People who are nursed at home need an electric care bed: a bed on wheels whose lying surface goes up and down, whose back and knee sections are raised by motors, and which has side guards against falls. The user works it lying down. The carer raises it to work, then lowers it so that the user can sit on the edge with both feet on the floor. It stands in a bedroom and should look like furniture there.

It takes a mattress of 850 x 1,950 x 100 mm and runs from a 220 V, 50 Hz socket, with only low voltage outside its power unit. It moves some twenty times a day, for under a minute at a time, and is wiped down and sometimes splashed. In a power cut it must hold its position and still come down. The boards at both ends must come off without tools. We plan 2,000 beds a year.

The maker is a medium-sized furniture and metalware firm. It has machining, sheet and tube work, welding, woodworking, finishing and assembly, and the trade's usual suppliers of castings, forgings, mouldings, extrusions, springs, drives and standard parts.

| Need | Target or limit |
|---|---|
| Load on the deck, mattress included | 220 kg spread; no yielding at 1.5 times |
| Lowest deck height, without mattress | at most 400 mm |
| Lift | at least 220 mm |
| Tilt of the deck while lifting | at most 1° |
| Backrest; thigh | at least 70°; 40° |
| Raised guard above the mattress | at least 220 mm |
| Lowered guard | not above the mattress |
| Outward push on a raised guard | 400 N anywhere |
| Force to release a guard | 10 to 40 N |
| Length x width | at most 2,300 x 1,100 mm |
| Mass | at most 110 kg |

---

**Loads that shape the bed**

220 kg is 2,160 N, so I design for 2,500 N spread over the deck and 3,750 N without yielding. The lift also raises about 900 N of the bed itself. Local loads are harsher: 1,000 N from one knee on a slat, 1,350 N from someone sitting on the foot end or on a lowered guard, and 400 N outward at the very end of a raised guard.

**Lifting a deck that starts low**

A scissor lift is the obvious choice. With the deck at 400 mm, 75 mm of deck and frame above it and a base whose top is at 205 mm, 120 mm remains. Scissor arms 1 m long then lie at 7°, and their sliding foot needs 3,400 N / tan 7° = 28 kN.

Swing arms avoid this because their tips can pass below their pivots. Mine are 240 mm long, pivot 190 mm above the floor and turn from about 27° below the horizontal to at most 39° above it. Their lever only varies between 240 and 187 mm.

Two motors, one for each end, could run out of step. Over the 1,547 mm between supports, 1° is 27 mm, or an 11% difference in travel. So one motor drives both arm frames through a tie rod. The rod is pinned below the head pivot and above the foot pivot, which turns the frames in opposite senses. It is bent, because a straight rod would touch the beam of the control box at the lowest height.

The arm tips also move inward. Two fixed hangers at the foot hold the frame lengthwise, and two pinned ones at the head swing up to about 17° either way to take up the difference.

The mean thrust is 3,400 N x 247 mm / 126 mm of stroke = 6.7 kN. I estimate a peak of 7.7 kN with friction and choose a 10 kN actuator.

**Four sections on a narrow frame**

The upper frame has 25 x 50 x 2 mm side rails. The seat is fixed to it; backrest, thigh and calf are hinged. The moving sections stay 26 mm from the rails, to leave room for a finger. At the hinges the cross tubes lie 58 mm apart, so that at least 27 mm stays open in every position. At 41 mm apart, the gaps would close to about 14 mm at the back and 19 mm at the knee.

The backrest carries about 45% of the load. Its motor pushes with 1,125 N x 378 mm / 100 mm = 4.3 kN, and a 6 kN unit suits. The knee needs about 2.2 kN from a 4 kN unit. Two links carry the extreme foot end of the calf section, so that a person sitting there cannot tip the knee up.

Eleven identical steel slats, 80 x 22 x 1.2 mm, span 738 mm. Their edges turn inward as 15 mm lips. A knee at mid-span gives 1,000 N x 738 mm / 4 / 940 mm³ = 196 MPa. A plain channel has only 330 mm³ and would reach 560 MPa, well past the 355 MPa yield of the S355 strip.

**Guards that fold within the bed's width**

A guard hinged outward must be at least 320 mm tall from the deck. Beside a mattress that needs about 900 mm, its sweep passes 1,200 mm. I use a parallelogram that folds lengthwise, with two guards a side, so that the foot half can go down while the head half stays up.

Each has three 20 x 3 mm steel posts, 340 mm between pivots and 229 mm apart. Folded, they lie at 5.8°, with 229 x sin 5.8° = 23 mm between centres, just enough for 20 mm tubes. Halving the pitch would need 11.6° and lift the folded bar about 10 mm above the mattress. I keep the wide pitch, but its large openings cannot stay.

The latch is steel on steel: a catch on the end post hooks behind an 8 mm pin in a pressed housing. The plastic trigger only lifts the pin. Its spring has a rate of 1.43 N/mm and is compressed by 12 mm at rest and 20 mm at full travel, which gives 17 to 29 N. Folded, the housing stands on a rest under the frame, which takes the weight of someone sitting on that end.

A push of 400 N at the very end of the bar puts about 440 N on the end post, or some 390 MPa at its lower pin hole. S355 would yield there, so all guard posts are drawn tube of S500MC, which yields at 500 MPa. Welding softens it at the catch, but there it bears only about 120 MPa.

The same push can tip the empty bed at full height. With the wheels under the base rails, 640 mm apart, and the castors turned inward, 1,225 N x 275 mm / 964 mm = 350 N would do it. Four short outriggers set the wheels 780 mm apart, which holds up to 1,225 N x 345 mm / 964 mm = 438 N. Turned outward, the wheels still stay within the side panels. A castor that bears 1,700 N then bends its outrigger with 1,700 N x 115 mm / 2,900 mm³ = 67 MPa.

**Making 2,000 a year**

Most of the structure is S355 tube, sawn, drilled in jigs, welded and powder-coated. This asks for stock sections, square ends and room for the torch. Pivot seats that must line up are reamed after welding.

Small lugs, needed by the ten thousand, are blanked; larger or rarer plates are laser-cut. At 22,000 a year, slats justify roll-forming. The guard bar is an aluminium extrusion with a thick floor and rib for screws. Knuckles and triggers are moulded in glass-filled nylon, sleeves and caps in ABS, with draft and even walls where the fit allows.

The boards are routed plywood, 25 mm at the ends and 18 mm at the sides. Each end board drops into hooks on the frame with four pegs and is locked by two sprung plungers: pull both and lift.

**What is bought**

Actuators, control box, handset, castors, bushes, plungers and fasteners are bought. Self-locking worms hold the deck without power. The battery stores 24 V x 1.2 Ah = 104 kJ, against 0.84 kJ for one full lift. Castors are rated at 200 kg, and with all four on the floor each bears about 86 kg on average. If one lifts off an uneven floor, two on a diagonal can bear 173 kg each, which would overload 150 kg castors.

The back and knee motors have position sensors, and the control box stops them before the back and thigh angles add up to 90°. Together, the full 80° and 45° would close the hip to 55°.

**Order of assembly**

Base, arm frames, tie rod, upper frame and sections are welded and coated first. Castors, arms, tie rod, lift motor and head hangers go on the base, then the upper frame is lowered on. Guards are built on the bench and bolted on from inside the frame. Control box, sections, links and deck motors follow, then side panels, end boards and leads. Every motion is run under load.

**Check against the brief**

- **Load:** to be tested. The back hoop has least reserve as the backrest lifts off.
- **Mattress:** met, with 893 mm between the raised bars and 2,010 mm between the end boards.
- **Lowest height:** met, 352 mm in the middle and under 360 mm at the head end.
- **Lift:** met, 247 mm.
- **Tilt:** to be tested; the estimate is within 0.5°.
- **Backrest and thigh:** met, 80° and 45°, though not both at once.
- **Raised guard:** met, 280 mm above the mattress.
- **Lowered guard:** met, 25 mm below its top.
- **Outward push:** to be tested. By the sums, the empty bed at full height holds up to 438 N, and 400 N at the very end of the bar puts some 390 MPa on a post that yields at 500 MPa.
- **Release force:** met by the spring sum, 17 to 29 N; friction is to be tested.
- **Length and width:** met, 2,065 mm over bolt heads and 1,021 mm over the handset, loose leads aside.
- **Mass:** missed, at an estimated 125 kg. I keep the steel sections for strength, so the miss stays open until the buyer answers.
- **Mains, power cut and end boards:** met by the bought units and the peg locks; lowering on battery is to be tested.
- **Daily use and splashes:** to be tested; motors and control box are rated IPX4.
- **Use lying down:** not shown. The handset hangs 240 mm footward of the middle, beside the thighs; it needs a place within reach, tried with the guards up.
- **Look:** beech-faced boards and side panels, which the buyer has yet to judge.

Other weak spots remain:

- The top height of 599 mm makes a standing carer stoop.
- Openings of 209 mm between guard posts exceed the usual 120 mm limit and can trap a user.
- Raised guards leave 350 mm open beside each end board, where a user can fall out.
- The bed's own weight helps to keep it upright. Cut to 110 kg, it would tip at 1,079 N x 345 mm / 964 mm = 386 N on a guard, and would need its wheels wider still.
- The low tie rod keeps a hoist from passing under the head half.
- At the lowest height there is little room over the brake pedals, and on the way down the back motor passes a buffer by about 10 mm.

Next steps, not yet in the model that follows; all hold up its release:

1. Give every guard a folding infill that leaves no opening over 120 mm. How it folds past the posts and the latch has to be worked out, and so has a way to close the 350 mm beside the end boards.
2. Find room for a shoe on each brake pedal at the lowest height, where the side panels leave about 50 mm, and work out whether the tolerances of the welded frames can use up the back motor's 10 mm.
3. Ask the buyer whether 125 kg, plus what the infill adds, will do, whether carers can work at 599 mm, and whether a hoist must pass under the head half. If the mass must come down, the bed needs lighter sections and wheels set wider; if 599 mm is too low, the lift needs longer arms; if a hoist must pass, the tie rod needs another path.
4. Give the handset a place within reach of a user lying down, and try it with the guards up.

design.py (build123d, millimetres) builds the pieces and their assembly, and ends with product, the parts list, where each made piece names the folder of its shop programs. Its other words: bodies: what moves as one, the first standing still; joins: how the copies of a body hold; joints: a tree, each at 0 in the pose drawn; stops: copies that meet at the end of a range; loops: pins that close a linkage; rolls: how it runs on the floor; springs: their two ends; cables: drawn only; order: each copy with the way it comes from, and how far; show: about six seconds of the product at work; along: threaded on before the wire is fixed; carries: the load of its use; yearly: how many are made in a year; spec: the ratings, loads, sizes and flows of such a product. Part 1 of 3:

FILE: design.py
"""Electric home care bed: swing-arm lift, four-section slatted deck, four folding side rails."""
import math

from build123d import *


# Points are (x, z) in the side view. The head end is -x.
SIDES = ENDS = (-1, 1)

# Steel tube: across, deep, wall
BASE_TUBE = (30, 40, 2)
POST_TUBE = (40, 40, 3.5)  # takes the standard 32 mm plain castor stem
HEAVY_TUBE = (40, 40, 4)
LIGHT_TUBE = (40, 40, 2)
BEAM_TUBE = (30, 40, 2)
ARM_TUBE = (25, 40, 2)
HANGER_TUBE = (20, 30, 2)
TIE_TUBE = (30, 30, 3)
STUB_TUBE = (40, 30, 3)
FRAME_TUBE = (25, 50, 2)
DECK_TUBE = (25, 25, 1.5)
FOOT_TUBE = (35, 35, 1.5)
CORNER = 1.5  # corner radius of a tube, in walls
PLATE, THIN_PLATE, FORK_GAP = 5, 4, 25
PIN10, PIN8, CLEAR8 = 10.3, 8.3, 9
SPACER_D, SPACER_WALL, SPACER_HOLE = 12, 1.8, 12.2  # keeps an M8 bolt from crushing a tube

# Base
POSTS_X, BASE_Y, BASE_Z = (-750, 850), 320, 185
POST_Y, POST_Z, POST_H, POST_SCREW, STEM_D = 390, 165, 75, 13, 32  # wide against tipping, yet clear of the rail rests as the frame comes down
CASTOR_Y = POST_Y + (POST_TUBE[0] - STEM_D) / 2 - POST_TUBE[2]  # the screw draws the stem to the outer wall
BASE_L, BASE_BEAM_L = POSTS_X[1] - POSTS_X[0] - BEAM_TUBE[0], 2 * BASE_Y - BASE_TUBE[0]
OUTRIGGER_L = POST_Y - BASE_Y + (BASE_TUBE[0] - POST_TUBE[0]) / 2  # from the inner side of the base rail to the post
WHEEL_D, WHEEL_W, TRAIL, SHROUD_R, SHROUD_TOP = 125, 32, 45, 31, 149
PEDAL = (-62, 147)

# Lift
PIVOT = {-1: (-600, 190), 1: (512, 190)}
BEAM_IN, BUFFER = 80, (138, 70)  # from the pivot toward the middle
BUFFER_D, BUFFER_L = 36, 18  # catches the frame just under its lowest height
ARM_L, ARM_Y, ARM_RISE, ARM_TAIL, ARM_SHORT, FORK_L = 240, 195, 11.5, 20, 32, 65
TORQUE_D, TORQUE_WALL, TORQUE_L = 38, 3, 2 * ARM_Y - ARM_TUBE[0]
AXLE_D, AXLE_L, AXLE_THREAD, AXLE_DRILL = 16, 422, 24, 30
BIG_BUSH, BUSH = (AXLE_D, 22, 32, 28, 3), (10, 13, 10, 16, 1.5)  # ISO 2795: bore, outside, length, flange, its thickness
CRANK_L, CRANK_AIM, CRANK_GAP = 120, {-1: -100, 1: 105}, 35  # set for an even thrust, and to keep the foot crank under the slats at the lowest height
TIE_Y, TIE_KNEES, TIE_R, TIE_TAIL = -24, [(-20, 128), (100, 192)], 90, 18  # the upper knee keeps the rod clear of the control beam
STUB_BACK, STUB_L = 85, 56
LUG_REACH, LUG_R, EYE_END = 30, 15, 15
LIFT_STROKE = (-76, 50)  # deck height 350 to 600

# Upper frame
FRAME_Y, FRAME_Z = 445, 455
FRAME_IN = FRAME_Y - FRAME_TUBE[0]
FRAME_L = 1890
HEAD_BEAM_X, DRIVE_BEAMS_X, PAD, FOOT_PAD_X, PAD_STUB_L = -800, (-442, 385), (20, 5), 865, 53  # the drive beams keep the deck motors clear of the buffers as the frame comes down
BEAM_UNDER, FRAME_UNDER = FRAME_Z - BEAM_TUBE[1] / 2, FRAME_Z - FRAME_TUBE[1] / 2
BOX, BOX_Y, BOX_SCREWS, BOX_EAR = (200, 150, 80), -305, (-88, 88), 5  # control box with its supply and two 12 V 1.2 Ah blocks
RIVET_NUT, CORD_D, CLAMP_T, CLAMP_REACH = (5, 7, 12), 6, 1.5, 11  # M5; the clamp anchors the mains lead
CLIPS_X, CLIP_HOLE, CLIP_REACH = (-330, 0, 330), 6.5, 6

# Deck, for a mattress of 850 x 1950
FINGER = 26  # what the moving sections keep from the frame rails and the end boards
DECK_Z, DECK_Y, DECK_END, DECK_R = 492.5, FRAME_IN - FINGER, 965, 50
DECK = DECK_TUBE[0]
DECK_IN, DECK_MID = DECK_Y - DECK, DECK_Y - DECK / 2
HINGES_X, HINGE_Y, HINGE_REACH, HINGE_R, HINGE_T, HINGE_PLAY = (-238, 53, 426), 352, 29, 12, THIN_PLATE, 1.5  # the reach leaves room for a finger with the back up
HINGE_BUSH = (8, 10, 5.5, 15, 1)  # ISO 3547, flanged
BACK_X, HIP_X, KNEE_X = HINGES_X
BAR_OFF, BACK_BAR_X = HINGE_REACH + DECK / 2, -622
SLATS_X = (-868, -735, -513, -378, -92.5, 178, 298, 547, 653, 763, 873)
SLAT_W, SLAT_H, SLAT_T, SLAT_R, SLOT, SLOT_PITCH, SLOTS = 80, 22, 1.2, 1.8, (50, 28), 120, 6
SLAT_LIP = 15  # turned in under each flange, so that one slat bears a knee
DRIVE_OFF, LEVER_L, LEVER_AIM, DRIVE_Y = 53, 120, -55, 110
GUSSET_Y, GUSSET_L = DECK_Y - 10, 100
BACK_ANGLE, KNEE_ANGLE = 80, 45
LINK_Y, LINK_OFF = 270, (18, 40)  # the calf links' lower pins, beyond and under the foot beam

# Boards
LENGTH, WIDTH, BOARD_T, PANEL_T, PANEL_H, BOARD_Z = 2060, 1000, 25, 18, 150, 360
BOARD_H, ARCH, BOARD_R = {-1: 490, 1: 410}, 58, 40
EDGE_R = 2  # the edges of the beech-faced boards are rounded and varnished instead of banded
BOARD_X, PANEL_Y, PANEL_GAP = LENGTH / 2 - BOARD_T, WIDTH / 2 - PANEL_T, 2
PANEL_BOLTS_X, PANEL_BOLTS_Z, PANEL_PLATE, PANEL_SLOT = (-800, 0, 800), (384, 488), (36, 128), (14, 8)
INSERT_L, PILOT_D, PILOT_L = 13, 8.5, 14

# Board locks, as (from the board's inner face, over the middle of its angle)
ANGLE, ANGLE_T, ANGLE_L, ANGLE_Z, ANGLE_Y = 50, 5, 120, 425, FRAME_IN - PLATE - 1.5
ANGLE_BOLT, ANGLE_BOLTS_Z = 22, (-48, 48)
PEGS, PEG_D, PEG_L, PEG_HOLE, PEG_BACK, HOOK_H = ((17, -47), (38, 47)), 10, 20, 10.2, 4, 14  # staggered, so that the board lifts straight off
PLUNGER, PLUNGER_HOLE, PLUNGER_TRAVEL = (38, -20), 7.5, 7

# Side rails, about the top pivot of the end post, with x toward the middle of the bed
RAIL_X, RAIL_Y, RAIL_Z = 858, FRAME_Y + FOOT_TUBE[0] / 2, 522
POST_D, POST_WALL, POST_L, POST_TAIL, POST_FOOT, POST_PITCH, FOLD = 20, 3, 340, 8, 15, 229, 5.8
BAR_X, BAR_Z, BAR_W, BAR_H, BAR_R, BAR_WALL, BAR_FLOOR, BAR_LIP = (-125, 496), 27, 32, 31, 12, 1.6, 3, 2
CAP_L = 10
BAR_RIB, SPIGOT_L, SPIGOT_WALL, GLUE = (9, 6), 12, 1.6, 0.1
CHEEK_T, CHEEK_R, CHEEK_GAP = 3, 4.5, POST_D + 1  # the pressed channel of latch housing and clevis
GRIP_W, GRIP_SLOT, GRIP_WEB, NOSE, DRAFT = CHEEK_GAP + 2 * CHEEK_T, POST_D + 0.6, 3, 13, 0.6
KNUCKLE_L, POST_ROOM, RIVET_D, RIVET_HOLE, SCREW_HOLE, SCREW_PILOT = 32, 13, 5, 5.2, 4.5, 3.3
RIVET_L, FOOT_D, FOOT_HOLE = GRIP_W + 1, 10, 10.2  # rivet shoulders and sleeve nuts are longer than the channels are wide
LATCH_X, LATCH_RIVET, LATCH_LEG = (-102, 14), -22.5, (-35, -10)
SLEEVE, SLEEVE_Z, SLEEVE_DRAFT = 25, (15, 84), 0.8
SLEEVE_PIN, PIN_D, PIN_L, SLEEVE_HOLE = 30, 4, 24, 4.2
LOCK_Z, LOCK_D, BARB, TRIGGER_T, TRIGGER_TRAVEL = -100, 8, 3, 4, 8  # the barb of the catch stands over the middle of the lock pin
LOCK_SLOT, LATCH_FOOT, LOCK_HEAD = TRIGGER_TRAVEL + 2, LOCK_Z - 12, (12, 1.5)  # the low head passes the frame rail
REST_H, REST_RAMP, REST_PLAY = 20, (3, 5), 0.2
SPRING_X, SPRING_Z, SPRING_D, SPRING_WIRE, SPRING_COILS, SPRING_FREE = -58, 3, 11, 1, 7, 33
SPRING_L = BAR_Z - GRIP_WEB - SPRING_Z
LATCH_SCREWS = (-90, SPRING_X, 5)  # the head of the middle one centres the spring
CLEVIS_L, CLEVIS_PIN = 30, 24
FOOT_BAR_X, RAIL_BOLTS_X, BAR_END_T = (42, 542), (175, 475), 2  # from the middle of the bed
BOSS_D, BOSS_HOLE = 16, 16.2  # takes a rail bolt from inside the frame

# Handset
HANDSET, HANDSET_X, HANDSET_UP, KEY, KEY_PITCH = (66, 174, 20), 240, 38, 14, (26, 25)
HOOK_L = 20
PLUG, PLUG_AT = (30, 35, 14), (185, -560)  # mains plug


def polar(p, length, angle):
    return p[0] + length * math.cos(math.radians(angle)), p[1] + length * math.sin(math.radians(angle))


def aim(a, b):
    return math.degrees(math.atan2(b[1] - a[1], b[0] - a[0]))


def toward_end(e, angle):
    """An angle over the horizontal, pointing to the end e."""
    return 90 - e * (90 - angle)


TIP = {e: polar(PIVOT[e], ARM_L, toward_end(e, ARM_RISE)) for e in ENDS}
CRANK_PIN = {e: polar(PIVOT[e], CRANK_L, CRANK_AIM[e]) for e in ENDS}
BASE_BEAM_X = {e: PIVOT[e][0] - e * BEAM_IN for e in ENDS}
BUFFER_AT = {e: (PIVOT[e][0] - e * BUFFER[0], PIVOT[e][1] + BUFFER[1]) for e in ENDS}
TIE_AIM = aim(CRANK_PIN[-1], TIE_KNEES[0])
TIE_START, TIE_END = polar(CRANK_PIN[-1], -TIE_TAIL, TIE_AIM), polar(CRANK_PIN[1], TIE_TAIL, aim(TIE_KNEES[1], CRANK_PIN[1]))
TIE_PATH, TIE_PINS = ([(x - TIE_START[0], z - TIE_START[1]) for x, z in points] for points in ([TIE_START, *TIE_KNEES, TIE_END], CRANK_PIN.values()))
STUB_AT = polar(TIE_KNEES[0], -STUB_BACK, TIE_AIM)
HANGER_TOP = (HEAD_BEAM_X, BEAM_UNDER - LUG_REACH)
HANGER_L, FOOT_POST_L = math.dist(TIP[-1], HANGER_TOP), BEAM_UNDER - TIP[1][1]
FOOT_BEAM_X = TIP[1][0]
LINK_PINS = (FOOT_BEAM_X + BEAM_TUBE[0] / 2 + LINK_OFF[0], BEAM_UNDER - LINK_OFF[1]), (DECK_END, DECK_Z - BAR_OFF)
LINK_L = math.dist(*LINK_PINS)
BACK_REACH, CALF_REACH = BACK_X - HINGE_REACH + DECK_END, DECK_END - KNEE_X - HINGE_REACH
LOW_X, LOW_Z = polar((-RAIL_X, RAIL_Z), POST_L, -FOLD)
FOOT_BAR_Z = LOW_Z - CLEVIS_PIN - FOOT_TUBE[1] / 2
FRAME_HOLES = [(e * x, FOOT_BAR_Z - FRAME_Z, SPACER_HOLE) for e in ENDS for x in RAIL_BOLTS_X]
BAR_SCREWS = (*LATCH_SCREWS, POST_PITCH, 2 * POST_PITCH)
RAILS = CORNERS = [(e, s) for e in ENDS for s in SIDES]
PIVOT_BOLTS = {  # diameter and length of the shoulder, on which the nut tightens
    "Pivot bolt": (10, FORK_GAP + 2 * PLATE), "Crank bolt": (10, CRANK_GAP + 2 * PLATE), "Hinge bolt": (8, 3 * HINGE_T + 2 * HINGE_PLAY),
}


def deck_drive(hinge_x, e, beam_x, angle, y):
    """Rear pin, rod pin, y and stroke of the actuator that swings a deck section by angle."""
    rear = beam_x, BEAM_UNDER - LUG_REACH
    flat, up = (polar((hinge_x, DECK_Z), LEVER_L, toward_end(-e, LEVER_AIM - a)) for a in (0, angle))
    return rear, flat, y, (0, round(math.dist(rear, up) - math.dist(rear, flat), 1))


DRIVES = {
    "lift": ((BASE_BEAM_X[1] - HEAVY_TUBE[0] / 2 - LUG_REACH, BASE_Z), polar(STUB_AT, STUB_TUBE[0] / 2 + LUG_REACH, TIE_AIM), -TIE_Y, LIFT_STROKE),
    "back": deck_drive(BACK_X, -1, DRIVE_BEAMS_X[1], BACK_ANGLE, -DRIVE_Y),
    "knee": deck_drive(HIP_X, 1, DRIVE_BEAMS_X[0], KNEE_ANGLE, DRIVE_Y),
}


# ---- Shapes that many pieces share

def tube_section(section):
    w, h, wall = section
    with BuildSketch() as ring:
        RectangleRounded(w, h, CORNER * wall)
        RectangleRounded(w - 2 * wall, h - 2 * wall, (CORNER - 1) * wall, mode=Mode.SUBTRACT)
    return ring.sketch


def cross_holes(holes):
    """Drills the part in hand right through along y: (x, z, diameter)."""
    for x, z, d in holes:
        with Locations(Plane.XZ * Pos(x, z)):
            Hole(d / 2)


def wall_holes(section, xs, d):
    """Drills only the -y wall of the tube in hand."""
    with Locations([Plane.XZ * Pos(x, 0, section[0] / 2) for x in xs]):
        Hole(d / 2, 2 * section[2])


def tube(section, x0, x1, holes=()):
    with BuildPart() as part:
        with BuildSketch(Plane.YZ.offset(x0)):
            add(tube_section(section))
        extrude(amount=x1 - x0)
        cross_holes(holes)
    return part.part


def round_tube(d, wall, x0, x1, holes=()):
    with BuildPart() as part:
        with BuildSketch(Plane.YZ.offset(x0)):
            Circle(d / 2)
            Circle(d / 2 - wall, mode=Mode.SUBTRACT)
        extrude(amount=x1 - x0)
        cross_holes(holes)
    return part.part


def belt(*circles):
    """The outline of a belt laid anticlockwise round circles (x, y, radius)."""
    runs = []
    for a, b in zip(circles, circles[1:] + circles[:1]):
        normal = aim(a, b) - math.degrees(math.acos((a[2] - b[2]) / math.dist(a[:2], b[:2])))
        runs.append((polar(a, a[2], normal), polar(b, b[2], normal)))
    with BuildSketch() as outline:
        with BuildLine():
            for (start, end), (following, _) in zip(runs, runs[1:] + runs[:1]):
                TangentArc(end, following, tangent=Line(start, end) % 1)
        make_face()
    return outline.sketch


def plate(outline, thickness, holes):
    with BuildPart() as part:
        with BuildSketch(Plane.XZ):
            add(outline)
        extrude(amount=thickness / 2, both=True)
        cross_holes(holes)
    return part.part


def eye(radius, reach, thickness, hole):
    """A plate with a round nose about its hole and a square foot at x = -reach."""
    with BuildSketch() as outline:
        Circle(radius)
        Rectangle(reach, 2 * radius, align=(Align.MAX, Align.CENTER))
        fillet(outline.vertices().group_by(Axis.X)[0], thickness / 2)
    return plate(outline.sketch, thickness, [(0, 0, hole)])


def channel(side, back, holes):
    """A pressed U whose cheeks have the outline side, and whose back lies at z = back, away from z = 0."""
    depth = math.copysign(200, back)
    with BuildPart() as part:
        with BuildSketch(Plane.YZ), Locations((0, back - depth)):
            RectangleRounded(GRIP_W, 2 * abs(depth), CHEEK_R + CHEEK_T)
            RectangleRounded(CHEEK_GAP, 2 * (abs(depth) - CHEEK_T), CHEEK_R, mode=Mode.SUBTRACT)
        extrude(amount=abs(depth), both=True)
        with BuildSketch(Plane.XZ):
            add(side)
        extrude(amount=GRIP_W, both=True, mode=Mode.INTERSECT)
        cross_holes(holes)
    return part.part


# ---- Base

def make_base_rail():
    with BuildPart() as part:
        add(tube(BASE_TUBE, -BASE_L / 2, BASE_L / 2))
        wall_holes(BASE_TUBE, [0], CLIP_HOLE)  # cable clip
    return part.part


def make_base_beam():
    return tube(LIGHT_TUBE, -BASE_BEAM_L / 2, BASE_BEAM_L / 2)


def make_thrust_beam():
    return tube(HEAVY_TUBE, -BASE_BEAM_L / 2, BASE_BEAM_L / 2)


def make_outrigger():
    return tube(BEAM_TUBE, 0, OUTRIGGER_L)


def make_corner_post():
    with BuildPart() as part:
        add(tube(POST_TUBE, 0, POST_H))
        wall_holes(POST_TUBE, [POST_SCREW], CLEAR8)
    return part.part


def make_lift_bracket():
    under = BASE_Z - HEAVY_TUBE[1] / 2 - PIVOT[1][1]
    with BuildSketch() as outline:
        add(belt((0, 0, 17), (BEAM_IN - 32, under + 4, 4), (BEAM_IN + 32, under + 4, 4), (*BUFFER, 15)))
        with Locations((BEAM_IN, under)):  # sits astride the base beam
            RectangleRounded(HEAVY_TUBE[0] + 0.4, 2 * HEAVY_TUBE[1], 3, mode=Mode.SUBTRACT)
    return plate(outline.sketch, PLATE, [(0, 0, PIN10), (*BUFFER, PIN10)])


def make_lug():
    return eye(LUG_R, LUG_REACH, PLATE, PIN10)


# ---- Lift

def make_lift_arm():
    return tube(ARM_TUBE, -ARM_TAIL, ARM_L - ARM_SHORT, [(0, 0, BIG_BUSH[1])])


def make_fork_plate():
    return eye(ARM_TUBE[1] / 2 - 1, FORK_L, PLATE, PIN10)


def make_torque_tube():
    return round_tube(TORQUE_D, TORQUE_WALL, -TORQUE_L / 2, TORQUE_L / 2)


def make_crank():
    return plate(belt((0, 0, 30), (CRANK_L, 0, 16)), PLATE, [(0, 0, TORQUE_D + 0.2), (CRANK_L, 0, PIN10)])


def make_axle():
    with BuildPart() as part:
        Cylinder(AXLE_D / 2, AXLE_L)
        with Locations(Pos(Z=AXLE_L / 2), Pos(Z=-AXLE_L / 2) * Rot(180, 0, 0)):
            Hole(4.25, AXLE_DRILL)
            Hole(5, AXLE_THREAD)  # M10
    return part.part


def make_tie_rod():
    with BuildPart() as part:
        with BuildLine(Plane.XZ) as path:
            FilletPolyline(*TIE_PATH, radius=TIE_R)
        with BuildSketch(Plane.YZ.rotated((0, -TIE_AIM, 0))):
            add(tube_section(TIE_TUBE))
        sweep(path=path.wire())
        cross_holes([(*p, BUSH[1]) for p in TIE_PINS])
    return part.part


def make_drive_stub():
    return tube(STUB_TUBE, 0, STUB_L)


def make_head_hanger():
    return tube(HANGER_TUBE, -EYE_END, HANGER_L + EYE_END, [(0, 0, BUSH[1]), (HANGER_L, 0, BUSH[1])])


def make_foot_hanger():
    return tube(HANGER_TUBE, -EYE_END, FOOT_POST_L, [(0, 0, BUSH[1])])


# ---- Upper frame

def make_frame_rail():
    with BuildPart() as part:
        add(tube(FRAME_TUBE, -FRAME_L / 2, FRAME_L / 2, FRAME_HOLES))
        wall_holes(FRAME_TUBE, CLIPS_X, CLIP_HOLE)
    return part.part


def make_frame_beam():
    return tube(BEAM_TUBE, -FRAME_IN, FRAME_IN)


def make_control_beam():
    with BuildPart() as part:
        add(tube(LIGHT_TUBE, -FRAME_IN, FRAME_IN))
        wall_holes(LIGHT_TUBE, [BOX_Y + y for y in BOX_SCREWS], RIVET_NUT[1])
        with Locations(Pos(BOX_Y, 0, -LIGHT_TUBE[1] / 2) * Rot(180, 0, 0)):  # cord clamp
            Hole(RIVET_NUT[1] / 2, 2 * LIGHT_TUBE[2])
    return part.part


def make_panel_stub():
    return tube(ARM_TUBE, FRAME_Y, PANEL_Y - THIN_PLATE)


def make_panel_plate():
    """Its slots take up what the welded frame is out."""
    with BuildSketch() as outline:
        RectangleRounded(*PANEL_PLATE, 6)
        with GridLocations(0, PANEL_BOLTS_Z[1] - PANEL_BOLTS_Z[0], 1, 2):
            SlotOverall(*PANEL_SLOT, mode=Mode.SUBTRACT)
    return plate(outline.sketch, THIN_PLATE, [])


def make_pad_stub():
    return tube(BEAM_TUBE, 0, PAD_STUB_L)


def make_rail_rest():
    """About the lower outer edge of a frame rail. A folded side rail stands on it by the leg of its latch, which the ramp keeps off the frame"""
    seat, inner, outer = RAIL_Z + LATCH_FOOT - REST_PLAY - FRAME_UNDER, -FRAME_TUBE[0], PANEL_Y - THIN_PLATE - FRAME_Y
    with BuildSketch() as outline:
        Polygon((inner, 0), (inner, seat), (0, seat - REST_H), (outer, seat - REST_H / 2), (outer, seat), (REST_RAMP[0], seat), (0, seat + REST_RAMP[1]), (0, 0), align=None)
        fillet([v for v in outline.vertices() if v.Y < 0], 1.5)
    return plate(outline.sketch, PLATE, [])


def make_link_lug():
    """About the lower pin of a calf link; it cradles the foot beam."""
    x, z = LINK_OFF
    with BuildSketch() as outline:
        add(belt((0, 0, HINGE_R), (6 - x, z + 30, 5), (-x - 20, z + 30, 5), (-x - 20, z - 6, 5)))
        with Locations((-x, z)):
            RectangleRounded(60, 60, CORNER * BEAM_TUBE[2], align=(Align.MAX, Align.MIN), mode=Mode.SUBTRACT)
    return plate(outline.sketch, HINGE_T, [(0, 0, PIN8)])


def make_spacer():
    return round_tube(SPACER_D, SPACER_WALL, -FRAME_TUBE[0] / 2, FRAME_TUBE[0] / 2)

def make_board_plate():
    """Laps on the inside of a frame rail; its two hooks take the pegs of an end board."""
    (x0, z0), (x1, z1) = PEGS
    half, mouth, lap = PEG_D / 2 + 0.2, PEG_D / 2 + 2, BOARD_X - FRAME_L / 2 + 45
    with BuildSketch() as outline:
        Polygon((2, z0 - 17), (ANGLE, z0 - 17), (lap, -5), (lap, 40), (x1 + 28, 40), (x1 + 18, z1 + HOOK_H), (x0 + mouth, z1 + HOOK_H), (x0 + mouth, z0 + HOOK_H), (2, z0 + HOOK_H), align=None)
        fillet([v for v in outline.vertices() if v.X > ANGLE - 1 or v.Y < z0], 5)
        for x, z, deeper in (x0, z0, 1), (x1, z1, 0):  # the upper peg carries the weight
            with Locations((x, z - deeper)):
                Circle(half, mode=Mode.SUBTRACT)
            with Locations((x, z)):
                Polygon((-half, -deeper), (half, -deeper), (half, HOOK_H / 2), (mouth, HOOK_H), (-mouth, HOOK_H), (-half, HOOK_H / 2), align=None, mode=Mode.SUBTRACT)
    return plate(outline.sketch, PLATE, [(*PLUNGER, 10)])  # M10 x 1


# ---- Deck

def hoop_path(reach):
    return [(0, -DECK_MID, 0), (reach, -DECK_MID, 0), (reach, DECK_MID, 0), (0, DECK_MID, 0)]


def hoop(reach):
    """A U of deck tube whose legs start at x = 0."""
    with BuildPart() as part:
        with BuildLine() as path:
            FilletPolyline(*hoop_path(reach), radius=DECK_R)
        with BuildSketch(Plane.YZ), Locations((-DECK_MID, 0)):
            add(tube_section(DECK_TUBE))
        sweep(path=path.wire())
    return part.part


def make_back_hoop():
    return hoop(BACK_REACH)


def make_calf_hoop():
    return hoop(CALF_REACH)


def make_deck_bar():
    return tube(DECK_TUBE, -DECK_IN, DECK_IN)

def make_seat_bar():
    return tube(DECK_TUBE, -FRAME_Y, FRAME_Y)


def make_seat_side():
    return tube(DECK_TUBE, 0, HIP_X - BACK_X - 2 * (HINGE_REACH + DECK))


def make_thigh_side():
    return tube(DECK_TUBE, 0, KNEE_X - HIP_X - 2 * HINGE_REACH)


def make_slat():
    with BuildPart() as part:
        with BuildSketch(Plane.YZ):
            with Locations((0, -SLAT_H / 2)):
                RectangleRounded(SLAT_W, SLAT_H, SLAT_R + SLAT_T)
                RectangleRounded(SLAT_W - 2 * SLAT_T, SLAT_H - 2 * SLAT_T, SLAT_R, mode=Mode.SUBTRACT)
            with Locations((0, -SLAT_H)):
                Rectangle(SLAT_W - 2 * SLAT_LIP, SLAT_H, mode=Mode.SUBTRACT)
        extrude(amount=DECK_IN, both=True)
        with BuildSketch(), GridLocations(SLOT_PITCH, 0, SLOTS, 1):
            SlotOverall(*SLOT)
        extrude(amount=-SLAT_T, mode=Mode.SUBTRACT)
    return part.part


def make_hinge_lug():
    return eye(HINGE_R, HINGE_REACH, HINGE_T, PIN8)


def make_hinge_eye():
    return eye(HINGE_R, HINGE_REACH, HINGE_T, HINGE_BUSH[1])


def make_drive_tube():
    return tube(LIGHT_TUBE, -GUSSET_Y, GUSSET_Y)


def make_gusset():
    """About the hinge of its section; it shuts the end of the drive tube and props the side tube."""
    near, far, top = LIGHT_TUBE[0] / 2 - DRIVE_OFF, -LIGHT_TUBE[0] / 2 - DRIVE_OFF, -DECK / 2
    low = top - LIGHT_TUBE[1] - 3
    with BuildSketch() as outline:
        Polygon((near + 3, top), (far - GUSSET_L, top), (far - GUSSET_L, top - 6), (far - 3, low), (near + 3, low), align=None)
        fillet(outline.vertices(), 2)
    return plate(outline.sketch, THIN_PLATE, [])


def make_lever():
    """About the hinge of its section; it cradles the drive tube."""
    pin = polar((0, 0), LEVER_L, LEVER_AIM)
    half, top = LIGHT_TUBE[0] / 2, -DECK / 2
    with BuildSketch() as outline:
        add(belt((-DRIVE_OFF - half + 8, top - 2 * half - 8, 5), (*pin, LUG_R), (half + 9 - DRIVE_OFF, top - 10, 5), (-DRIVE_OFF - half + 8, top - 10, 5)))
        with Locations((-DRIVE_OFF - half, top)):
            RectangleRounded(4 * half, 4 * half, 3, mode=Mode.SUBTRACT)
    return plate(outline.sketch, PLATE, [(*pin, PIN10)])


def make_calf_link():
    """It holds the very end of the calf section, so that no load there can tip the knee up."""
    return plate(belt((0, 0, HINGE_R), (LINK_L, 0, HINGE_R)), HINGE_T, [(x, 0, HINGE_BUSH[1]) for x in (0, LINK_L)])


# ---- Boards: the inner face is z = 0, the lower edge y = 0

BOARD_HOLES = [(s * (ANGLE_Y - ANGLE_BOLT), ANGLE_Z + z - BOARD_Z) for s in SIDES for z in ANGLE_BOLTS_Z]
PANEL_HOLES = [(x, z - BOARD_Z) for x in PANEL_BOLTS_X for z in PANEL_BOLTS_Z]
ANGLE_HOLES = [(k * z, x, d) for (x, z), d in (*((peg, PEG_HOLE) for peg in PEGS), (PLUNGER, PLUNGER_HOLE)) for k in SIDES]


def end_board(height):
    with BuildPart() as part:
        with BuildSketch() as outline:
            with BuildLine():
                Polyline((-WIDTH / 2, height), (-WIDTH / 2, 0), (WIDTH / 2, 0), (WIDTH / 2, height))
                ThreePointArc((WIDTH / 2, height), (0, height + ARCH), (-WIDTH / 2, height))
            make_face()
            fillet(outline.vertices().group_by(Axis.Y)[-1], BOARD_R)
            fillet(outline.vertices().group_by(Axis.Y)[0], EDGE_R + 1)
        extrude(amount=-BOARD_T)
        fillet(part.faces().filter_by(Plane.XY).edges(), EDGE_R)
        with Locations(BOARD_HOLES):
            Hole(PILOT_D / 2)
    return part.part


def make_head_board():
    return end_board(BOARD_H[-1])


def make_foot_board():
    return end_board(BOARD_H[1])


def make_side_panel():
    with BuildPart() as part:
        with BuildSketch():
            RectangleRounded(2 * (BOARD_X - PANEL_GAP), PANEL_H, EDGE_R + 1, align=(Align.CENTER, Align.MIN))
        extrude(amount=-PANEL_T)
        fillet(part.faces().filter_by(Plane.XY).edges(), EDGE_R)
        with Locations(PANEL_HOLES):
            Hole(PILOT_D / 2, PILOT_L)
    return part.part


def make_board_angle():
    """Along x, with its back on the board at y = 0; drilled for both hands."""
    with BuildPart() as part:
        with BuildSketch(Plane.YZ):
            Rectangle(ANGLE, ANGLE_T, align=Align.MIN)
            Rectangle(ANGLE_T, ANGLE, align=Align.MIN)
        extrude(amount=ANGLE_L / 2, both=True)
        cross_holes([(x, ANGLE_BOLT, CLEAR8) for x in ANGLE_BOLTS_Z])
        for x, y, d in ANGLE_HOLES:
            with Locations((x, y)):
                Hole(d / 2)
    return part.part


def make_board_peg():
    return ring(0, PEG_D, PEG_L)


# ---- Side rails

def bar_outline(inset, low, high=BAR_H):
    """The rounded section of the top bar, inset at sides and crown, from the height low."""
    with BuildSketch() as outline:
        with Locations((0, low)):
            Rectangle(BAR_W - 2 * inset, high - inset - low, align=(Align.CENTER, Align.MIN))
        fillet(outline.vertices().group_by(Axis.Y)[-1], BAR_R - inset)
        fillet(outline.vertices().group_by(Axis.Y)[0], 1.5)
    return outline.sketch


def make_top_bar():
    with BuildPart() as part:
        with BuildSketch(Plane.YZ.offset(BAR_X[0])):
            add(bar_outline(0, -BAR_LIP))
            add(bar_outline(BAR_WALL, BAR_FLOOR), mode=Mode.SUBTRACT)
            Rectangle(*BAR_RIB, align=(Align.CENTER, Align.MIN))  # gives the screws their thread
            Rectangle(GRIP_W + 0.4, BAR_LIP, align=(Align.CENTER, Align.MAX), mode=Mode.SUBTRACT)  # keys knuckles and latch
        extrude(amount=BAR_X[1] - BAR_X[0])
        with Locations([(x, 0) for x in BAR_SCREWS]):
            Hole(SCREW_PILOT / 2, 2 * BAR_RIB[1])
    return part.part


def make_bar_cap():
    side, low = BAR_WALL + GLUE, BAR_RIB[1] + GLUE
    hollow = bar_outline(side + SPIGOT_WALL, low + SPIGOT_WALL)
    with BuildPart() as part:
        loft([bar_outline(0, -BAR_LIP).face(), Pos(Z=CAP_L) * bar_outline(2, 0.2 - BAR_LIP, BAR_H - 5).face()])
        extrude(bar_outline(side, low), SPIGOT_L, (0, 0, -1), taper=DRAFT)
        extrude(hollow, SPIGOT_L, (0, 0, -1), taper=-DRAFT, mode=Mode.SUBTRACT)
        loft([hollow.face(), Pos(Z=CAP_L - 2.5) * bar_outline(side + SPIGOT_WALL + 1, low + 2, BAR_H - 4).face()], mode=Mode.SUBTRACT)
        with BuildSketch(), Locations((0, low / 2)):
            Rectangle(BAR_W - 7, low - 0.4)
        extrude(amount=CAP_L - 2.5, taper=2, mode=Mode.SUBTRACT)
    return part.part


def make_knuckle():
    with BuildPart() as part:
        with BuildSketch(Plane.XY.offset(BAR_Z)):
            Rectangle(KNUCKLE_L, GRIP_W)
        extrude(amount=-BAR_Z - NOSE, taper=DRAFT)
        fillet(part.edges().group_by(Axis.Z)[0].sort_by(Axis.X)[::3], 6)
        with BuildSketch(Plane.XY.offset(BAR_Z - GRIP_WEB)), Locations((-POST_ROOM, 0)):  # the wall that stays lies on the next post when folded
            Rectangle(KNUCKLE_L, GRIP_SLOT, align=(Align.MIN, Align.CENTER))
        extrude(amount=-BAR_Z - NOSE, taper=-DRAFT, mode=Mode.SUBTRACT)
        cross_holes([(0, 0, RIVET_HOLE)])
        Hole(SCREW_HOLE / 2)
    return part.part


def latch_cheek():
    (nose, tail), (front, back), bend, foot = LATCH_X, LATCH_LEG, BAR_Z - CHEEK_T - CHEEK_R - 1, LATCH_FOOT
    with BuildSketch() as side:
        Polygon((nose, BAR_Z), (nose, bend), (-84, 0), (front, 0), (front, foot), (back, foot), (back, -NOSE), (tail, -NOSE), (tail, BAR_Z), align=None)  # leg
        for corner, radius in ((front, 0), 8), ((front, foot), 8), ((back, foot), 8), ((back, -NOSE), 3), ((tail, -NOSE), NOSE), ((-84, 0), 3):
            fillet(side.vertices().sort_by_distance(corner)[0], radius)
    return side.sketch


def make_latch_housing():
    """The slots in its leg carry the lock pin."""
    with BuildPart() as part:
        add(channel(latch_cheek(), BAR_Z, [(0, 0, RIVET_HOLE), (LATCH_RIVET, 0, RIVET_HOLE)]))
        with BuildSketch(Plane.XZ), Locations((LATCH_RIVET, LOCK_Z + TRIGGER_TRAVEL / 2)):
            SlotCenterToCenter(LOCK_SLOT, PIN8, 90)
        extrude(amount=GRIP_W, both=True, mode=Mode.SUBTRACT)
        with Locations([(x, 0) for x in LATCH_SCREWS]):
            Hole(SCREW_HOLE / 2)
    return part.part


def fork_gap(length):
    """The room for the catch between the prongs of the trigger."""
    with BuildPart() as part:
        with BuildSketch(Plane.XY.offset(LOCK_Z + 15)), Locations((LATCH_RIVET, 0)):
            Rectangle(20, PLATE + 2)
        extrude(amount=-length, taper=-1)
    return part.part


def make_trigger():
    """It only lifts the lock pin, and carries nothing of a pull on the rail."""
    front, back, fork = LATCH_RIVET - 7, LATCH_RIVET + 7, LOCK_Z + 18
    with BuildPart() as part:
        with BuildSketch(Plane.XZ):
            Polygon((-80, -14), (front, -14), (front, fork - 1), (back - 0.5, fork - 1), (back - 0.5, 8), (front, 8), (-40, SPRING_Z), (-80, SPRING_Z), align=None)
            with Locations((SPRING_X, SPRING_Z)):  # spring peg
                RectangleRounded(7.4, 12, 2)
            with Locations((LATCH_RIVET, -TRIGGER_TRAVEL / 2)):  # the rivet stops it both ways
                SlotOverall(TRIGGER_TRAVEL + RIVET_HOLE, RIVET_D + 0.5, 90, mode=Mode.SUBTRACT)
        extrude(amount=TRIGGER_T / 2, both=True)
        for corner, size, width in ((-80.5, -14.5), (43, 3), 18), ((back - 2.2, fork - 1), (3, 7 - fork), CHEEK_GAP - 1):  # finger pad
            with BuildSketch(Plane.XZ), Locations(corner):
                Rectangle(*size, align=Align.MIN)
            extrude(amount=width / 2, both=True, taper=1)
        with BuildSketch(Plane.XZ), Locations((LATCH_RIVET, LOCK_Z)):  # fork
            Circle(7.5)
            Rectangle(15, fork - LOCK_Z, align=(Align.CENTER, Align.MIN))
        extrude(amount=7, both=True, taper=1)
        add(fork_gap(25), mode=Mode.SUBTRACT)
        cross_holes([(LATCH_RIVET, LOCK_Z, LOCK_D + 0.2)])
    return part.part


def make_catch():
    """As it stands with the rail up: the post runs down along -z. Its ramp lifts the lock pin, which drops behind the barb"""
    post, stop, barb = -POST_D / 2, LATCH_RIVET + LOCK_D / 2, LATCH_RIVET - LOCK_D / 2 - 0.4
    top, floor, low = LOCK_Z + TRIGGER_TRAVEL + 5, LOCK_Z - LOCK_D / 2 - 1, LOCK_Z - 20
    with BuildSketch() as outline:
        Polygon((post, low), (post, top), (stop, top), (stop, floor), (barb, floor), (barb, LOCK_Z + BARB), (barb - 4, LOCK_Z + BARB), (barb - 16, floor + 1), (barb - 6, low), align=None)
        for corner, radius in ((stop, floor), 3), ((barb, floor), 3), ((barb - 16, floor + 1), 3), ((barb - 6, low), 5):
            fillet(outline.vertices().sort_by_distance(corner)[0], radius)
    return plate(outline.sketch, PLATE, [])


def make_latch_sleeve():
    """Placed like the catch."""
    top, bottom = (-z for z in SLEEVE_Z)
    with BuildPart() as part:
        with BuildSketch(Plane.XY.offset(top)):
            RectangleRounded(SLEEVE, SLEEVE, 11)
        extrude(amount=bottom - top, taper=-SLEEVE_DRAFT)
        with BuildSketch(Plane.XY.offset(bottom)):
            Circle(POST_D / 2 + 0.15)
        extrude(amount=top - bottom, taper=-SLEEVE_DRAFT, mode=Mode.SUBTRACT)
        with Locations(Plane.YZ * Pos(0, -SLEEVE_PIN)):
            Hole(SLEEVE_HOLE / 2)
    return part.part


def make_rail_post():
    return round_tube(POST_D, POST_WALL, -POST_TAIL, POST_L + POST_FOOT, [(0, 0, RIVET_HOLE), (POST_L, 0, FOOT_HOLE)])


def make_end_post():
    with BuildPart() as part:
        add(make_rail_post())
        with Locations((SLEEVE_PIN, 0)):
            Hole(PIN_D / 2)
    return part.part


def make_bottom_bar():
    return tube(FOOT_TUBE, *FOOT_BAR_X, [(x, 0, BOSS_HOLE) for x in RAIL_BOLTS_X])


def make_bar_boss():
    return ring(8, BOSS_D, FOOT_TUBE[0], Align.CENTER)  # M8


def make_bar_end():
    """Keeps the bottom bar square beside the outer clevises; its hole vents the bar."""
    with BuildSketch() as outline:
        RectangleRounded(FOOT_TUBE[0] - 1, FOOT_TUBE[1] - 1, 2)
    return plate(outline.sketch, BAR_END_T, [(0, 0, 4)])


def clevis_cheek():
    with BuildSketch() as side:
        Circle(CLEVIS_L / 2)
        Rectangle(CLEVIS_L, CLEVIS_PIN, align=(Align.CENTER, Align.MAX))
    return side.sketch


def make_clevis():
    return channel(clevis_cheek(), -CLEVIS_PIN, [(0, 0, FOOT_HOLE)])


def make_trigger_spring():
    with BuildPart() as part:
        Cylinder(SPRING_D / 2, SPRING_L, align=UP)
        Hole(SPRING_D / 2 - SPRING_WIRE)
    return part.part


# ---- Bought parts

UP, DOWN = (Align.CENTER, Align.CENTER, Align.MIN), (Align.CENTER, Align.CENTER, Align.MAX)
HEXAGON = {6: (10, 4), 8: (13, 5.3), 10: (16, 6.4)}  # across flats, head height
FLANGE_NUT = {6: (14.2, 7.3, 1), 8: (17.9, 9.4, 1.25)}  # DIN 6926: flange, height, pitch
STUD = {d: height + 2 * pitch for d, (_, height, pitch) in FLANGE_NUT.items()}  # thread of a shoulder bolt
BOARD_BOLT_L, PANEL_BOLT_L = 45, 16
BITE = 0.04  # ribs, barbs, knurls and spring pins stand up to 0.4 over their holes before fitting, and are drawn pressed in


def hex_bolt(d, length):
    with BuildPart() as part:
        with BuildSketch():
            RegularPolygon(HEXAGON[d][0] / 2, 6, major_radius=False)
        extrude(amount=HEXAGON[d][1])
        Cylinder(d / 2, length, align=DOWN)
    return part.part


def make_panel_bolt():
    with BuildPart() as part:
        add(hex_bolt(6, PANEL_BOLT_L))
        Cylinder(FLANGE_NUT[6][0] / 2, 1.5, align=UP)
    return part.part


def shoulder_bolt(d, grip):
    with BuildPart() as part:
        add(hex_bolt(d, grip))
        Cylinder(d / 2 - 1, grip + STUD[d - 2], align=DOWN)
    return part.part


def flange_nut(d):
    flange, height, pitch = FLANGE_NUT[d]
    with BuildPart() as part:
        Cylinder(flange / 2, pitch, align=UP)
        with BuildSketch():
            RegularPolygon(HEXAGON[d][0] / 2, 6, major_radius=False)
        extrude(amount=0.75 * height)
        Cylinder(HEXAGON[d][0] / 2 - 0.5, height, align=UP)
        Hole(d / 2)
    return part.part


def make_board_bolt():
    with BuildPart() as part:
        Cylinder(10, 2.5, align=UP)
        chamfer(part.edges().sort_by(Axis.Z)[-1], 1.2)
        Cylinder(4, BOARD_BOLT_L, align=DOWN)
        with BuildSketch(Plane.XY.offset(2.5)):
            RegularPolygon(2.5, 6, major_radius=False)
        extrude(amount=-4, mode=Mode.SUBTRACT)
    return part.part


def lock_nut(d):
    flats, height = HEXAGON[d][0], 0.84 * d
    with BuildPart() as part:
        with BuildSketch():
            RegularPolygon(flats / 2, 6, major_radius=False)
        extrude(amount=height)
        Cylinder(flats / 2 - 0.5, height + 0.3 * d, align=UP)
        Hole(d / 2)
    return part.part


def pan_screw(d, length):
    with BuildPart() as part:
        Cylinder(0.95 * d, 0.8 * d, align=UP)
        fillet(part.edges().sort_by(Axis.Z)[-1], 0.35 * d)
        Cylinder(d / 2, length, align=DOWN)
    return part.part


def button_screw(d):
    """ISO 7380; it seats on the end of its sleeve nut."""
    with BuildPart() as part:
        Cylinder(0.875 * d, 0.55 * d, align=UP)
        fillet(part.edges().sort_by(Axis.Z)[-1], 0.45 * d)
        Cylinder(d / 2, d + 4, align=DOWN)
    return part.part


def make_lock_screw():
    """It seats on the end of the lock pin."""
    with BuildPart() as part:
        Cylinder(LOCK_HEAD[0] / 2, LOCK_HEAD[1], align=UP)
        chamfer(part.edges().sort_by(Axis.Z)[-1], 1)
        Cylinder(LOCK_D / 2 - 1, LOCK_D + 2, align=DOWN)
        with BuildSketch(Plane.XY.offset(LOCK_HEAD[1])):
            RegularPolygon(1.5, 6, major_radius=False)
        extrude(amount=-2.5, mode=Mode.SUBTRACT)
    return part.part


def sleeve_nut(d):
    with BuildPart() as part:
        Cylinder(d / 2 + 2.5, 2.5, align=UP)
        chamfer(part.edges().sort_by(Axis.Z)[-1], 1)
        Cylinder(d / 2, RIVET_L, align=DOWN)
        with Locations(Pos(Z=-RIVET_L) * Rot(180, 0, 0)):
            Hole(d / 2 - 1, d + 5)
        with BuildSketch(Plane.XY.offset(2.5)):
            RegularPolygon(d / 4, 6, major_radius=False)
        extrude(amount=-3, mode=Mode.SUBTRACT)
    return part.part


def make_top_rivet():
    """As set: the hollow tail is rolled over a washer, which sits on the shoulder. The washer is drawn in one with it"""
    d, rim, head, end = RIVET_D, 4.5, 2.2, -RIVET_L - 1
    with BuildPart() as part:
        with BuildSketch(Plane.XZ):
            with BuildLine():
                TangentArc((0, head), (rim, 0), tangent=(1, 0))
                Polyline((rim, 0), (d / 2, 0), (d / 2, -RIVET_L), (rim, -RIVET_L), (rim, end), (0.6 * d, end))
                ThreePointArc((0.6 * d, end), (0.4 * d, end - 0.9), (0.2 * d, end))
                Polyline((0.2 * d, end), (0.2 * d, -RIVET_L), (0, -RIVET_L), (0, head))
            make_face()
        revolve()
    return part.part


def make_plunger_body():
    """On the face of its plate."""
    with BuildPart() as part:
        Cylinder(5, PLATE, align=DOWN)  # M10 x 1
        with BuildSketch():
            RegularPolygon(6.5, 6, major_radius=False)
        extrude(amount=5)
        Cylinder(6, 17, align=UP)
        Hole(3.03)
        with Locations((0, 0, 3)):  # the collar of the pin runs here, with the spring behind it
            Cylinder(4.5, PLUNGER_TRAVEL + 2, align=UP, mode=Mode.SUBTRACT)
    return part.part


def make_plunger_knob():
    with BuildPart() as part:
        with Locations((0, 0, 18)):
            Cylinder(12.5, 9, align=UP)
        fillet(part.edges().filter_by(GeomType.CIRCLE), 3)
        with Locations((0, 0, 18)):
            Cylinder(3, 18 + PLATE + PLUNGER_TRAVEL, align=DOWN)
        with Locations((0, 0, 3)):
            Cylinder(4.4, 2, align=UP)
    return part.part


def ring(bore, outside, length, align=UP):
    with BuildPart() as part:
        Cylinder(outside / 2, length, align=align)
        if bore:
            Hole(bore / 2)
    return part.part


def bush(bore, outside, length, flange, thickness):
    with BuildPart() as part:
        Cylinder(flange / 2, thickness, align=UP)
        Cylinder(outside / 2 + 0.02, length - thickness, align=DOWN)  # s7 in a reamed H7 seat
        Hole(bore / 2 + 0.03)
    return part.part


def ribbed(hole, length):
    """A stem with three ribs that grip in the outline hole, under z = 0."""
    core, rib = offset(hole, -0.5, mode=Mode.PRIVATE), offset(hole, BITE, mode=Mode.PRIVATE)
    with BuildPart() as part:
        extrude(core, -length)
        for k in range(3):
            extrude(rib.moved(Pos(Z=-length * (k + 0.2) / 3)), -length / 6)
    return part.part


def tube_plug(section):
    w, h, wall = section
    stem = ribbed(RectangleRounded(w - 2 * wall, h - 2 * wall, (CORNER - 1) * wall), 8)
    with BuildPart() as part:
        with BuildSketch():
            RectangleRounded(w, h, CORNER * wall)
        extrude(amount=2.5)
        add(stem)
    return part.part


def make_round_plug():
    stem = ribbed(Circle(POST_D / 2 - POST_WALL), 7)
    with BuildPart() as part:
        Cylinder(POST_D / 2, 1, align=UP)
        add(stem)
    return part.part


def make_insert():
    stem = ribbed(Circle(PILOT_D / 2), INSERT_L)
    with BuildPart() as part:
        add(stem)
        Hole(3)
    return part.part


def make_cable_clip():
    """For two leads along x."""
    stem = ribbed(Circle(CLIP_HOLE / 2), 4)
    with BuildPart() as part:
        with BuildSketch(Plane.YZ):
            RectangleRounded(16, CLIP_REACH + 4.4, 2, align=(Align.CENTER, Align.MIN))
            with Locations((0, CLIP_REACH)):
                SlotCenterToCenter(CORD_D, CORD_D + 0.4, mode=Mode.SUBTRACT)
        extrude(amount=4, both=True)
        add(stem)
    return part.part

def make_cord_clamp():
    """About its screw; the lead runs along y."""
    eye_at = CLAMP_REACH, CORD_D / 2 + CLAMP_T
    with BuildPart() as part:
        with BuildSketch(Plane.XZ):
            with Locations((-6, 0)):
                Rectangle(CLAMP_REACH + 6, 2 * CLAMP_T, align=Align.MIN)
            with Locations(eye_at):
                Circle(eye_at[1])
                Circle(CORD_D / 2 - 0.3, mode=Mode.SUBTRACT)  # squeezes the sheath
        extrude(amount=6, both=True)
        Hole(2.65)
    return part.part


def make_castor_stem():
    with BuildPart() as part:
        with Locations((0, 0, SHROUD_TOP)):  # cap of the swivel
            Cylinder(SHROUD_R - 1, 8, align=UP)
        fillet(part.edges().sort_by(Axis.Z)[-1], 4)
        with Locations((0, 0, POST_Z)):
            Cylinder(22, POST_Z - SHROUD_TOP, align=DOWN)  # collar
            Cylinder(STEM_D / 2, 50, align=UP)
            Cylinder(6, 32, align=DOWN)
        with Locations(Plane.XZ * Pos(0, POST_Z + POST_SCREW)):
            Hole(4)  # M8
    return part.part


def make_castor_fork():
    with BuildPart() as part:
        with BuildSketch(Plane.XZ) as side:
            with Locations((-TRAIL, WHEEL_D / 2)):
                Circle(53)
            Polygon((-80, SHROUD_TOP), (-80, 60), (-4, 50), (42, 98), (42, SHROUD_TOP), align=None)
            fillet([v for v in side.vertices() if v.Y > 64], 8)
        extrude(amount=SHROUD_R - 2, both=True)
        fillet(part.faces().filter_by(Plane.XZ).edges(), 5)
        with BuildSketch():
            Circle(SHROUD_R)
            Rectangle(110, 2 * SHROUD_R, align=(Align.MAX, Align.CENTER))
        extrude(amount=SHROUD_TOP, mode=Mode.INTERSECT)
        with Locations(Plane.XZ * Pos(-TRAIL, WHEEL_D / 2)):
            Cylinder(WHEEL_D / 2 + 3, WHEEL_W + 2, mode=Mode.SUBTRACT)
            Cylinder(5, WHEEL_W + 4)
        with Locations(Plane.XZ * Pos(*PEDAL)):  # seat and pin of the brake pedal
            with Locations((-6, 4)):
                Box(36, 28, WHEEL_W + 2, mode=Mode.SUBTRACT)
            with Locations((0, -2)):
                Cylinder(3, WHEEL_W + 4)
        with Locations((0, 0, SHROUD_TOP)):
            Hole(6.05, 17)
    return part.part

def make_castor_wheel():
    with BuildPart() as part:
        Cylinder(WHEEL_D / 2, WHEEL_W)
        fillet(part.edges().filter_by(GeomType.CIRCLE), 9)
        Hole(5.05)
    return part.part


def make_castor_pedal():
    with BuildPart() as part:
        with BuildSketch(Plane.XZ):
            Circle(7)
            add(belt((-42, 3, 3), (0, 4, 3), (-27, 9, 3)))
            add(belt((0, 2, 4), (13, 10, 3)))  # the release tab passes under the base rail with the brake on
        extrude(amount=WHEEL_W / 2, both=True)
        cross_holes([(0, 0, 6.1)])
    return part.part


def make_castor_cover():
    """Shuts the seat of the pedal on a castor without a brake."""
    with BuildSketch() as outline:
        Polygon((-22, -7.5), (11.8, -7.5), (11.8, 7), (-6, 7), (-6, 4), (-22, 4), align=None)
        fillet(outline.vertices().group_by(Axis.X)[0], 3)
    return plate(outline.sketch, WHEEL_W + 1.8, [(0, 0, 6.1)])


def make_actuator(name, motor):
    """Along x from its rear pin; motor is the way that the motor points."""
    rear, pin, _, (low, high) = DRIVES[name]
    nose = math.dist(rear, pin) + low - 25
    with BuildPart() as part:
        with BuildSketch(Plane.YZ.offset(24)):  # gearbox
            RectangleRounded(62, 56, 10)
        extrude(amount=110)
        with BuildSketch(Plane.YZ.offset(100)):
            Circle(15)
        extrude(amount=nose - 100)
        with Locations(Plane((58, 0, 0), z_dir=motor)):
            Cylinder(29, 130, align=UP)
        with BuildSketch(Plane.XZ):
            add(belt((0, 0, 13), (30, 0, 13)))
        extrude(amount=FORK_GAP / 2 - 0.3, both=True)
        cross_holes([(0, 0, PIN10)])
        with Locations(Plane.YZ.offset(nose)):
            Hole(10.05, 10)
        with Locations(Plane.YZ.offset(nose - 10)):  # the nut runs between the limit switches
            Cylinder(12.5, high - low + 25, align=DOWN, mode=Mode.SUBTRACT)
    return part.part


def make_actuator_rod(name):
    """Along -x from its pin."""
    low, high = DRIVES[name][3]
    length = high - low + 60
    with BuildPart() as part:
        with BuildSketch(Plane.YZ):
            Circle(10)
        extrude(amount=-length)
        with Locations(Plane.YZ.offset(-length)):
            Cylinder(12.4, 25, align=UP)
        with Locations(Plane.XZ):
            Cylinder(12, FORK_GAP - 0.6)
            Hole(PIN10 / 2)
    return part.part


def make_control_box():
    with BuildPart() as part:
        with BuildSketch(Plane.YZ), Locations((0, LIGHT_TUBE[1] / 2 - BOX[2] / 2)):
            RectangleRounded(BOX[1], BOX[2], 8)
        extrude(amount=BOX[0])
        with BuildSketch(Plane.YZ):  # screw ears
            SlotCenterToCenter(BOX_SCREWS[1] - BOX_SCREWS[0], 20)
            with Locations([(y, 0) for y in BOX_SCREWS]):
                Circle(2.75, mode=Mode.SUBTRACT)
        extrude(amount=BOX_EAR)
    return part.part


def make_mains_plug():
    with BuildPart() as part:
        with BuildSketch(Plane.YZ):
            SlotOverall(*PLUG[1:])
        extrude(amount=PLUG[0])
        with BuildSketch(Plane.YZ), GridLocations(19, 0, 2, 1):  # two round pins, type C
            Circle(2)
        extrude(amount=PLUG[0] + 19)
    return part.part


def handset_outline(inset, chin):
    with BuildSketch() as outline:
        with Locations((0, HANDSET_UP - inset)):
            Rectangle(HANDSET[0] - 2 * inset, HANDSET[1] - inset - chin, align=(Align.CENTER, Align.MAX))
        fillet(outline.vertices().group_by(Axis.Y)[-1], 17 - inset)
        fillet(outline.vertices().group_by(Axis.Y)[0], 29 - inset)
    return outline.sketch


def make_handset():
    """About the top outer edge of the side panel that it hangs on."""
    with BuildPart() as part:
        with BuildSketch():
            add(handset_outline(0, 0))
        extrude(amount=HANDSET[2])
        fillet(part.edges().group_by(Axis.Z)[-1], 4)
        with BuildSketch(Plane.XY.offset(HANDSET[2])):  # rim of the key membrane
            add(handset_outline(6, 19))
            add(handset_outline(8, 23), mode=Mode.SUBTRACT)
        extrude(amount=-0.8, mode=Mode.SUBTRACT)
        with BuildSketch(Plane.YZ):  # hook
            with Locations((-HOOK_L, -PANEL_T - 4)):
                RectangleRounded(HOOK_L + 4, PANEL_T + 6, 1, align=Align.MIN)
            Rectangle(30, PANEL_T + 1, align=Align.MAX, mode=Mode.SUBTRACT)
        extrude(amount=14, both=True)
        with Locations(Plane.XZ * Pos(0, HANDSET[2] / 2, HANDSET[1] - HANDSET_UP - 1)):  # cord sleeve
            Cone(5.5, 3.5, 33, align=UP)
    return part.part


def make_handset_key():
    with BuildPart() as part:
        with BuildSketch():
            RectangleRounded(KEY, KEY, 3)
        extrude(amount=1)
    return part.part


# ---- Places

def at(p, y=0, turn=0):
    """At a point of the side view, turned anticlockwise."""
    return Pos(p[0], y, p[1]) * Rot(0, -turn, 0)


def across(p, y=0):
    """A tube laid from side to side."""
    return at(p, y) * Rot(0, 0, 90)


def facing(p, y, s):
    """A fastener whose z points to the side s."""
    return at(p, y) * Rot(-90 * s, 0, 0)


def inward(e, p, y=0):
    """With x pointing from the end e to the middle."""
    return at(p, y) * Rot(0, 0, 90 + 90 * e)


def tube_end(x, way):
    """A plug or cap in the end of a tube that lies along x."""
    return Plane((x, 0, 0), (0, way, 0), (way, 0, 0)).location


def pair(y, gap=FORK_GAP):
    """The middles of two plates with a gap about y."""
    return [y + s * (gap + PLATE) / 2 for s in SIDES]


def holes_in(p, y):
    """A long tube at y, with its drilled wall toward the middle."""
    return at(p, y) * Rot(0, 0, 180 * (y < 0))


def rail_place(e, s):
    return inward(e, (e * RAIL_X, RAIL_Z), s * RAIL_Y)


def board_place(e):
    return Plane((e * BOARD_X, 0, BOARD_Z), (0, -e, 0), (-e, 0, 0)).location


def angle_place(e, s):
    return Plane((e * BOARD_X, s * ANGLE_Y, ANGLE_Z), (0, 0, e * s), (0, -s, 0)).location


def lock_at(e, p):
    """A point of a board lock in the side view."""
    return e * (BOARD_X - p[0]), ANGLE_Z + p[1]


def panel_place(s):
    return Plane((0, s * PANEL_Y, BOARD_Z), (s, 0, 0), (0, -s, 0)).location


CASTORS = [(x, s) for x in POSTS_X for s in SIDES]
PEDAL_PIN = (PEDAL[0], PEDAL[1] - 2)
HINGES = [((x, DECK_Z), s) for x in HINGES_X for s in SIDES]
HINGE_PINS = [*((p, s * HINGE_Y, s) for p, s in HINGES), *((p, s * LINK_Y, s) for p in LINK_PINS for s in SIDES)]
HINGE_WAY = {BACK_X: -1, HIP_X: 1, KNEE_X: 1}  # the side of the section that swings
FORK_PINS = [(p, s * ARM_Y, s) for p in (TIP[-1], TIP[1], HANGER_TOP) for s in SIDES]
DRIVE_PINS = [(p, y, int(math.copysign(1, y))) for *pins, y, _ in DRIVES.values() for p in pins]
DRIVE_Z = DECK_Z - (DECK + LIGHT_TUBE[1]) / 2
PADS_X = (HEAD_BEAM_X, DRIVE_BEAMS_X[1], FOOT_PAD_X)
HANDSET_PLACE = Pos(HANDSET_X, -WIDTH / 2, BOARD_Z + PANEL_H) * Rot(90, 0, 0)
BOX_X = DRIVE_BEAMS_X[1] + LIGHT_TUBE[0] / 2
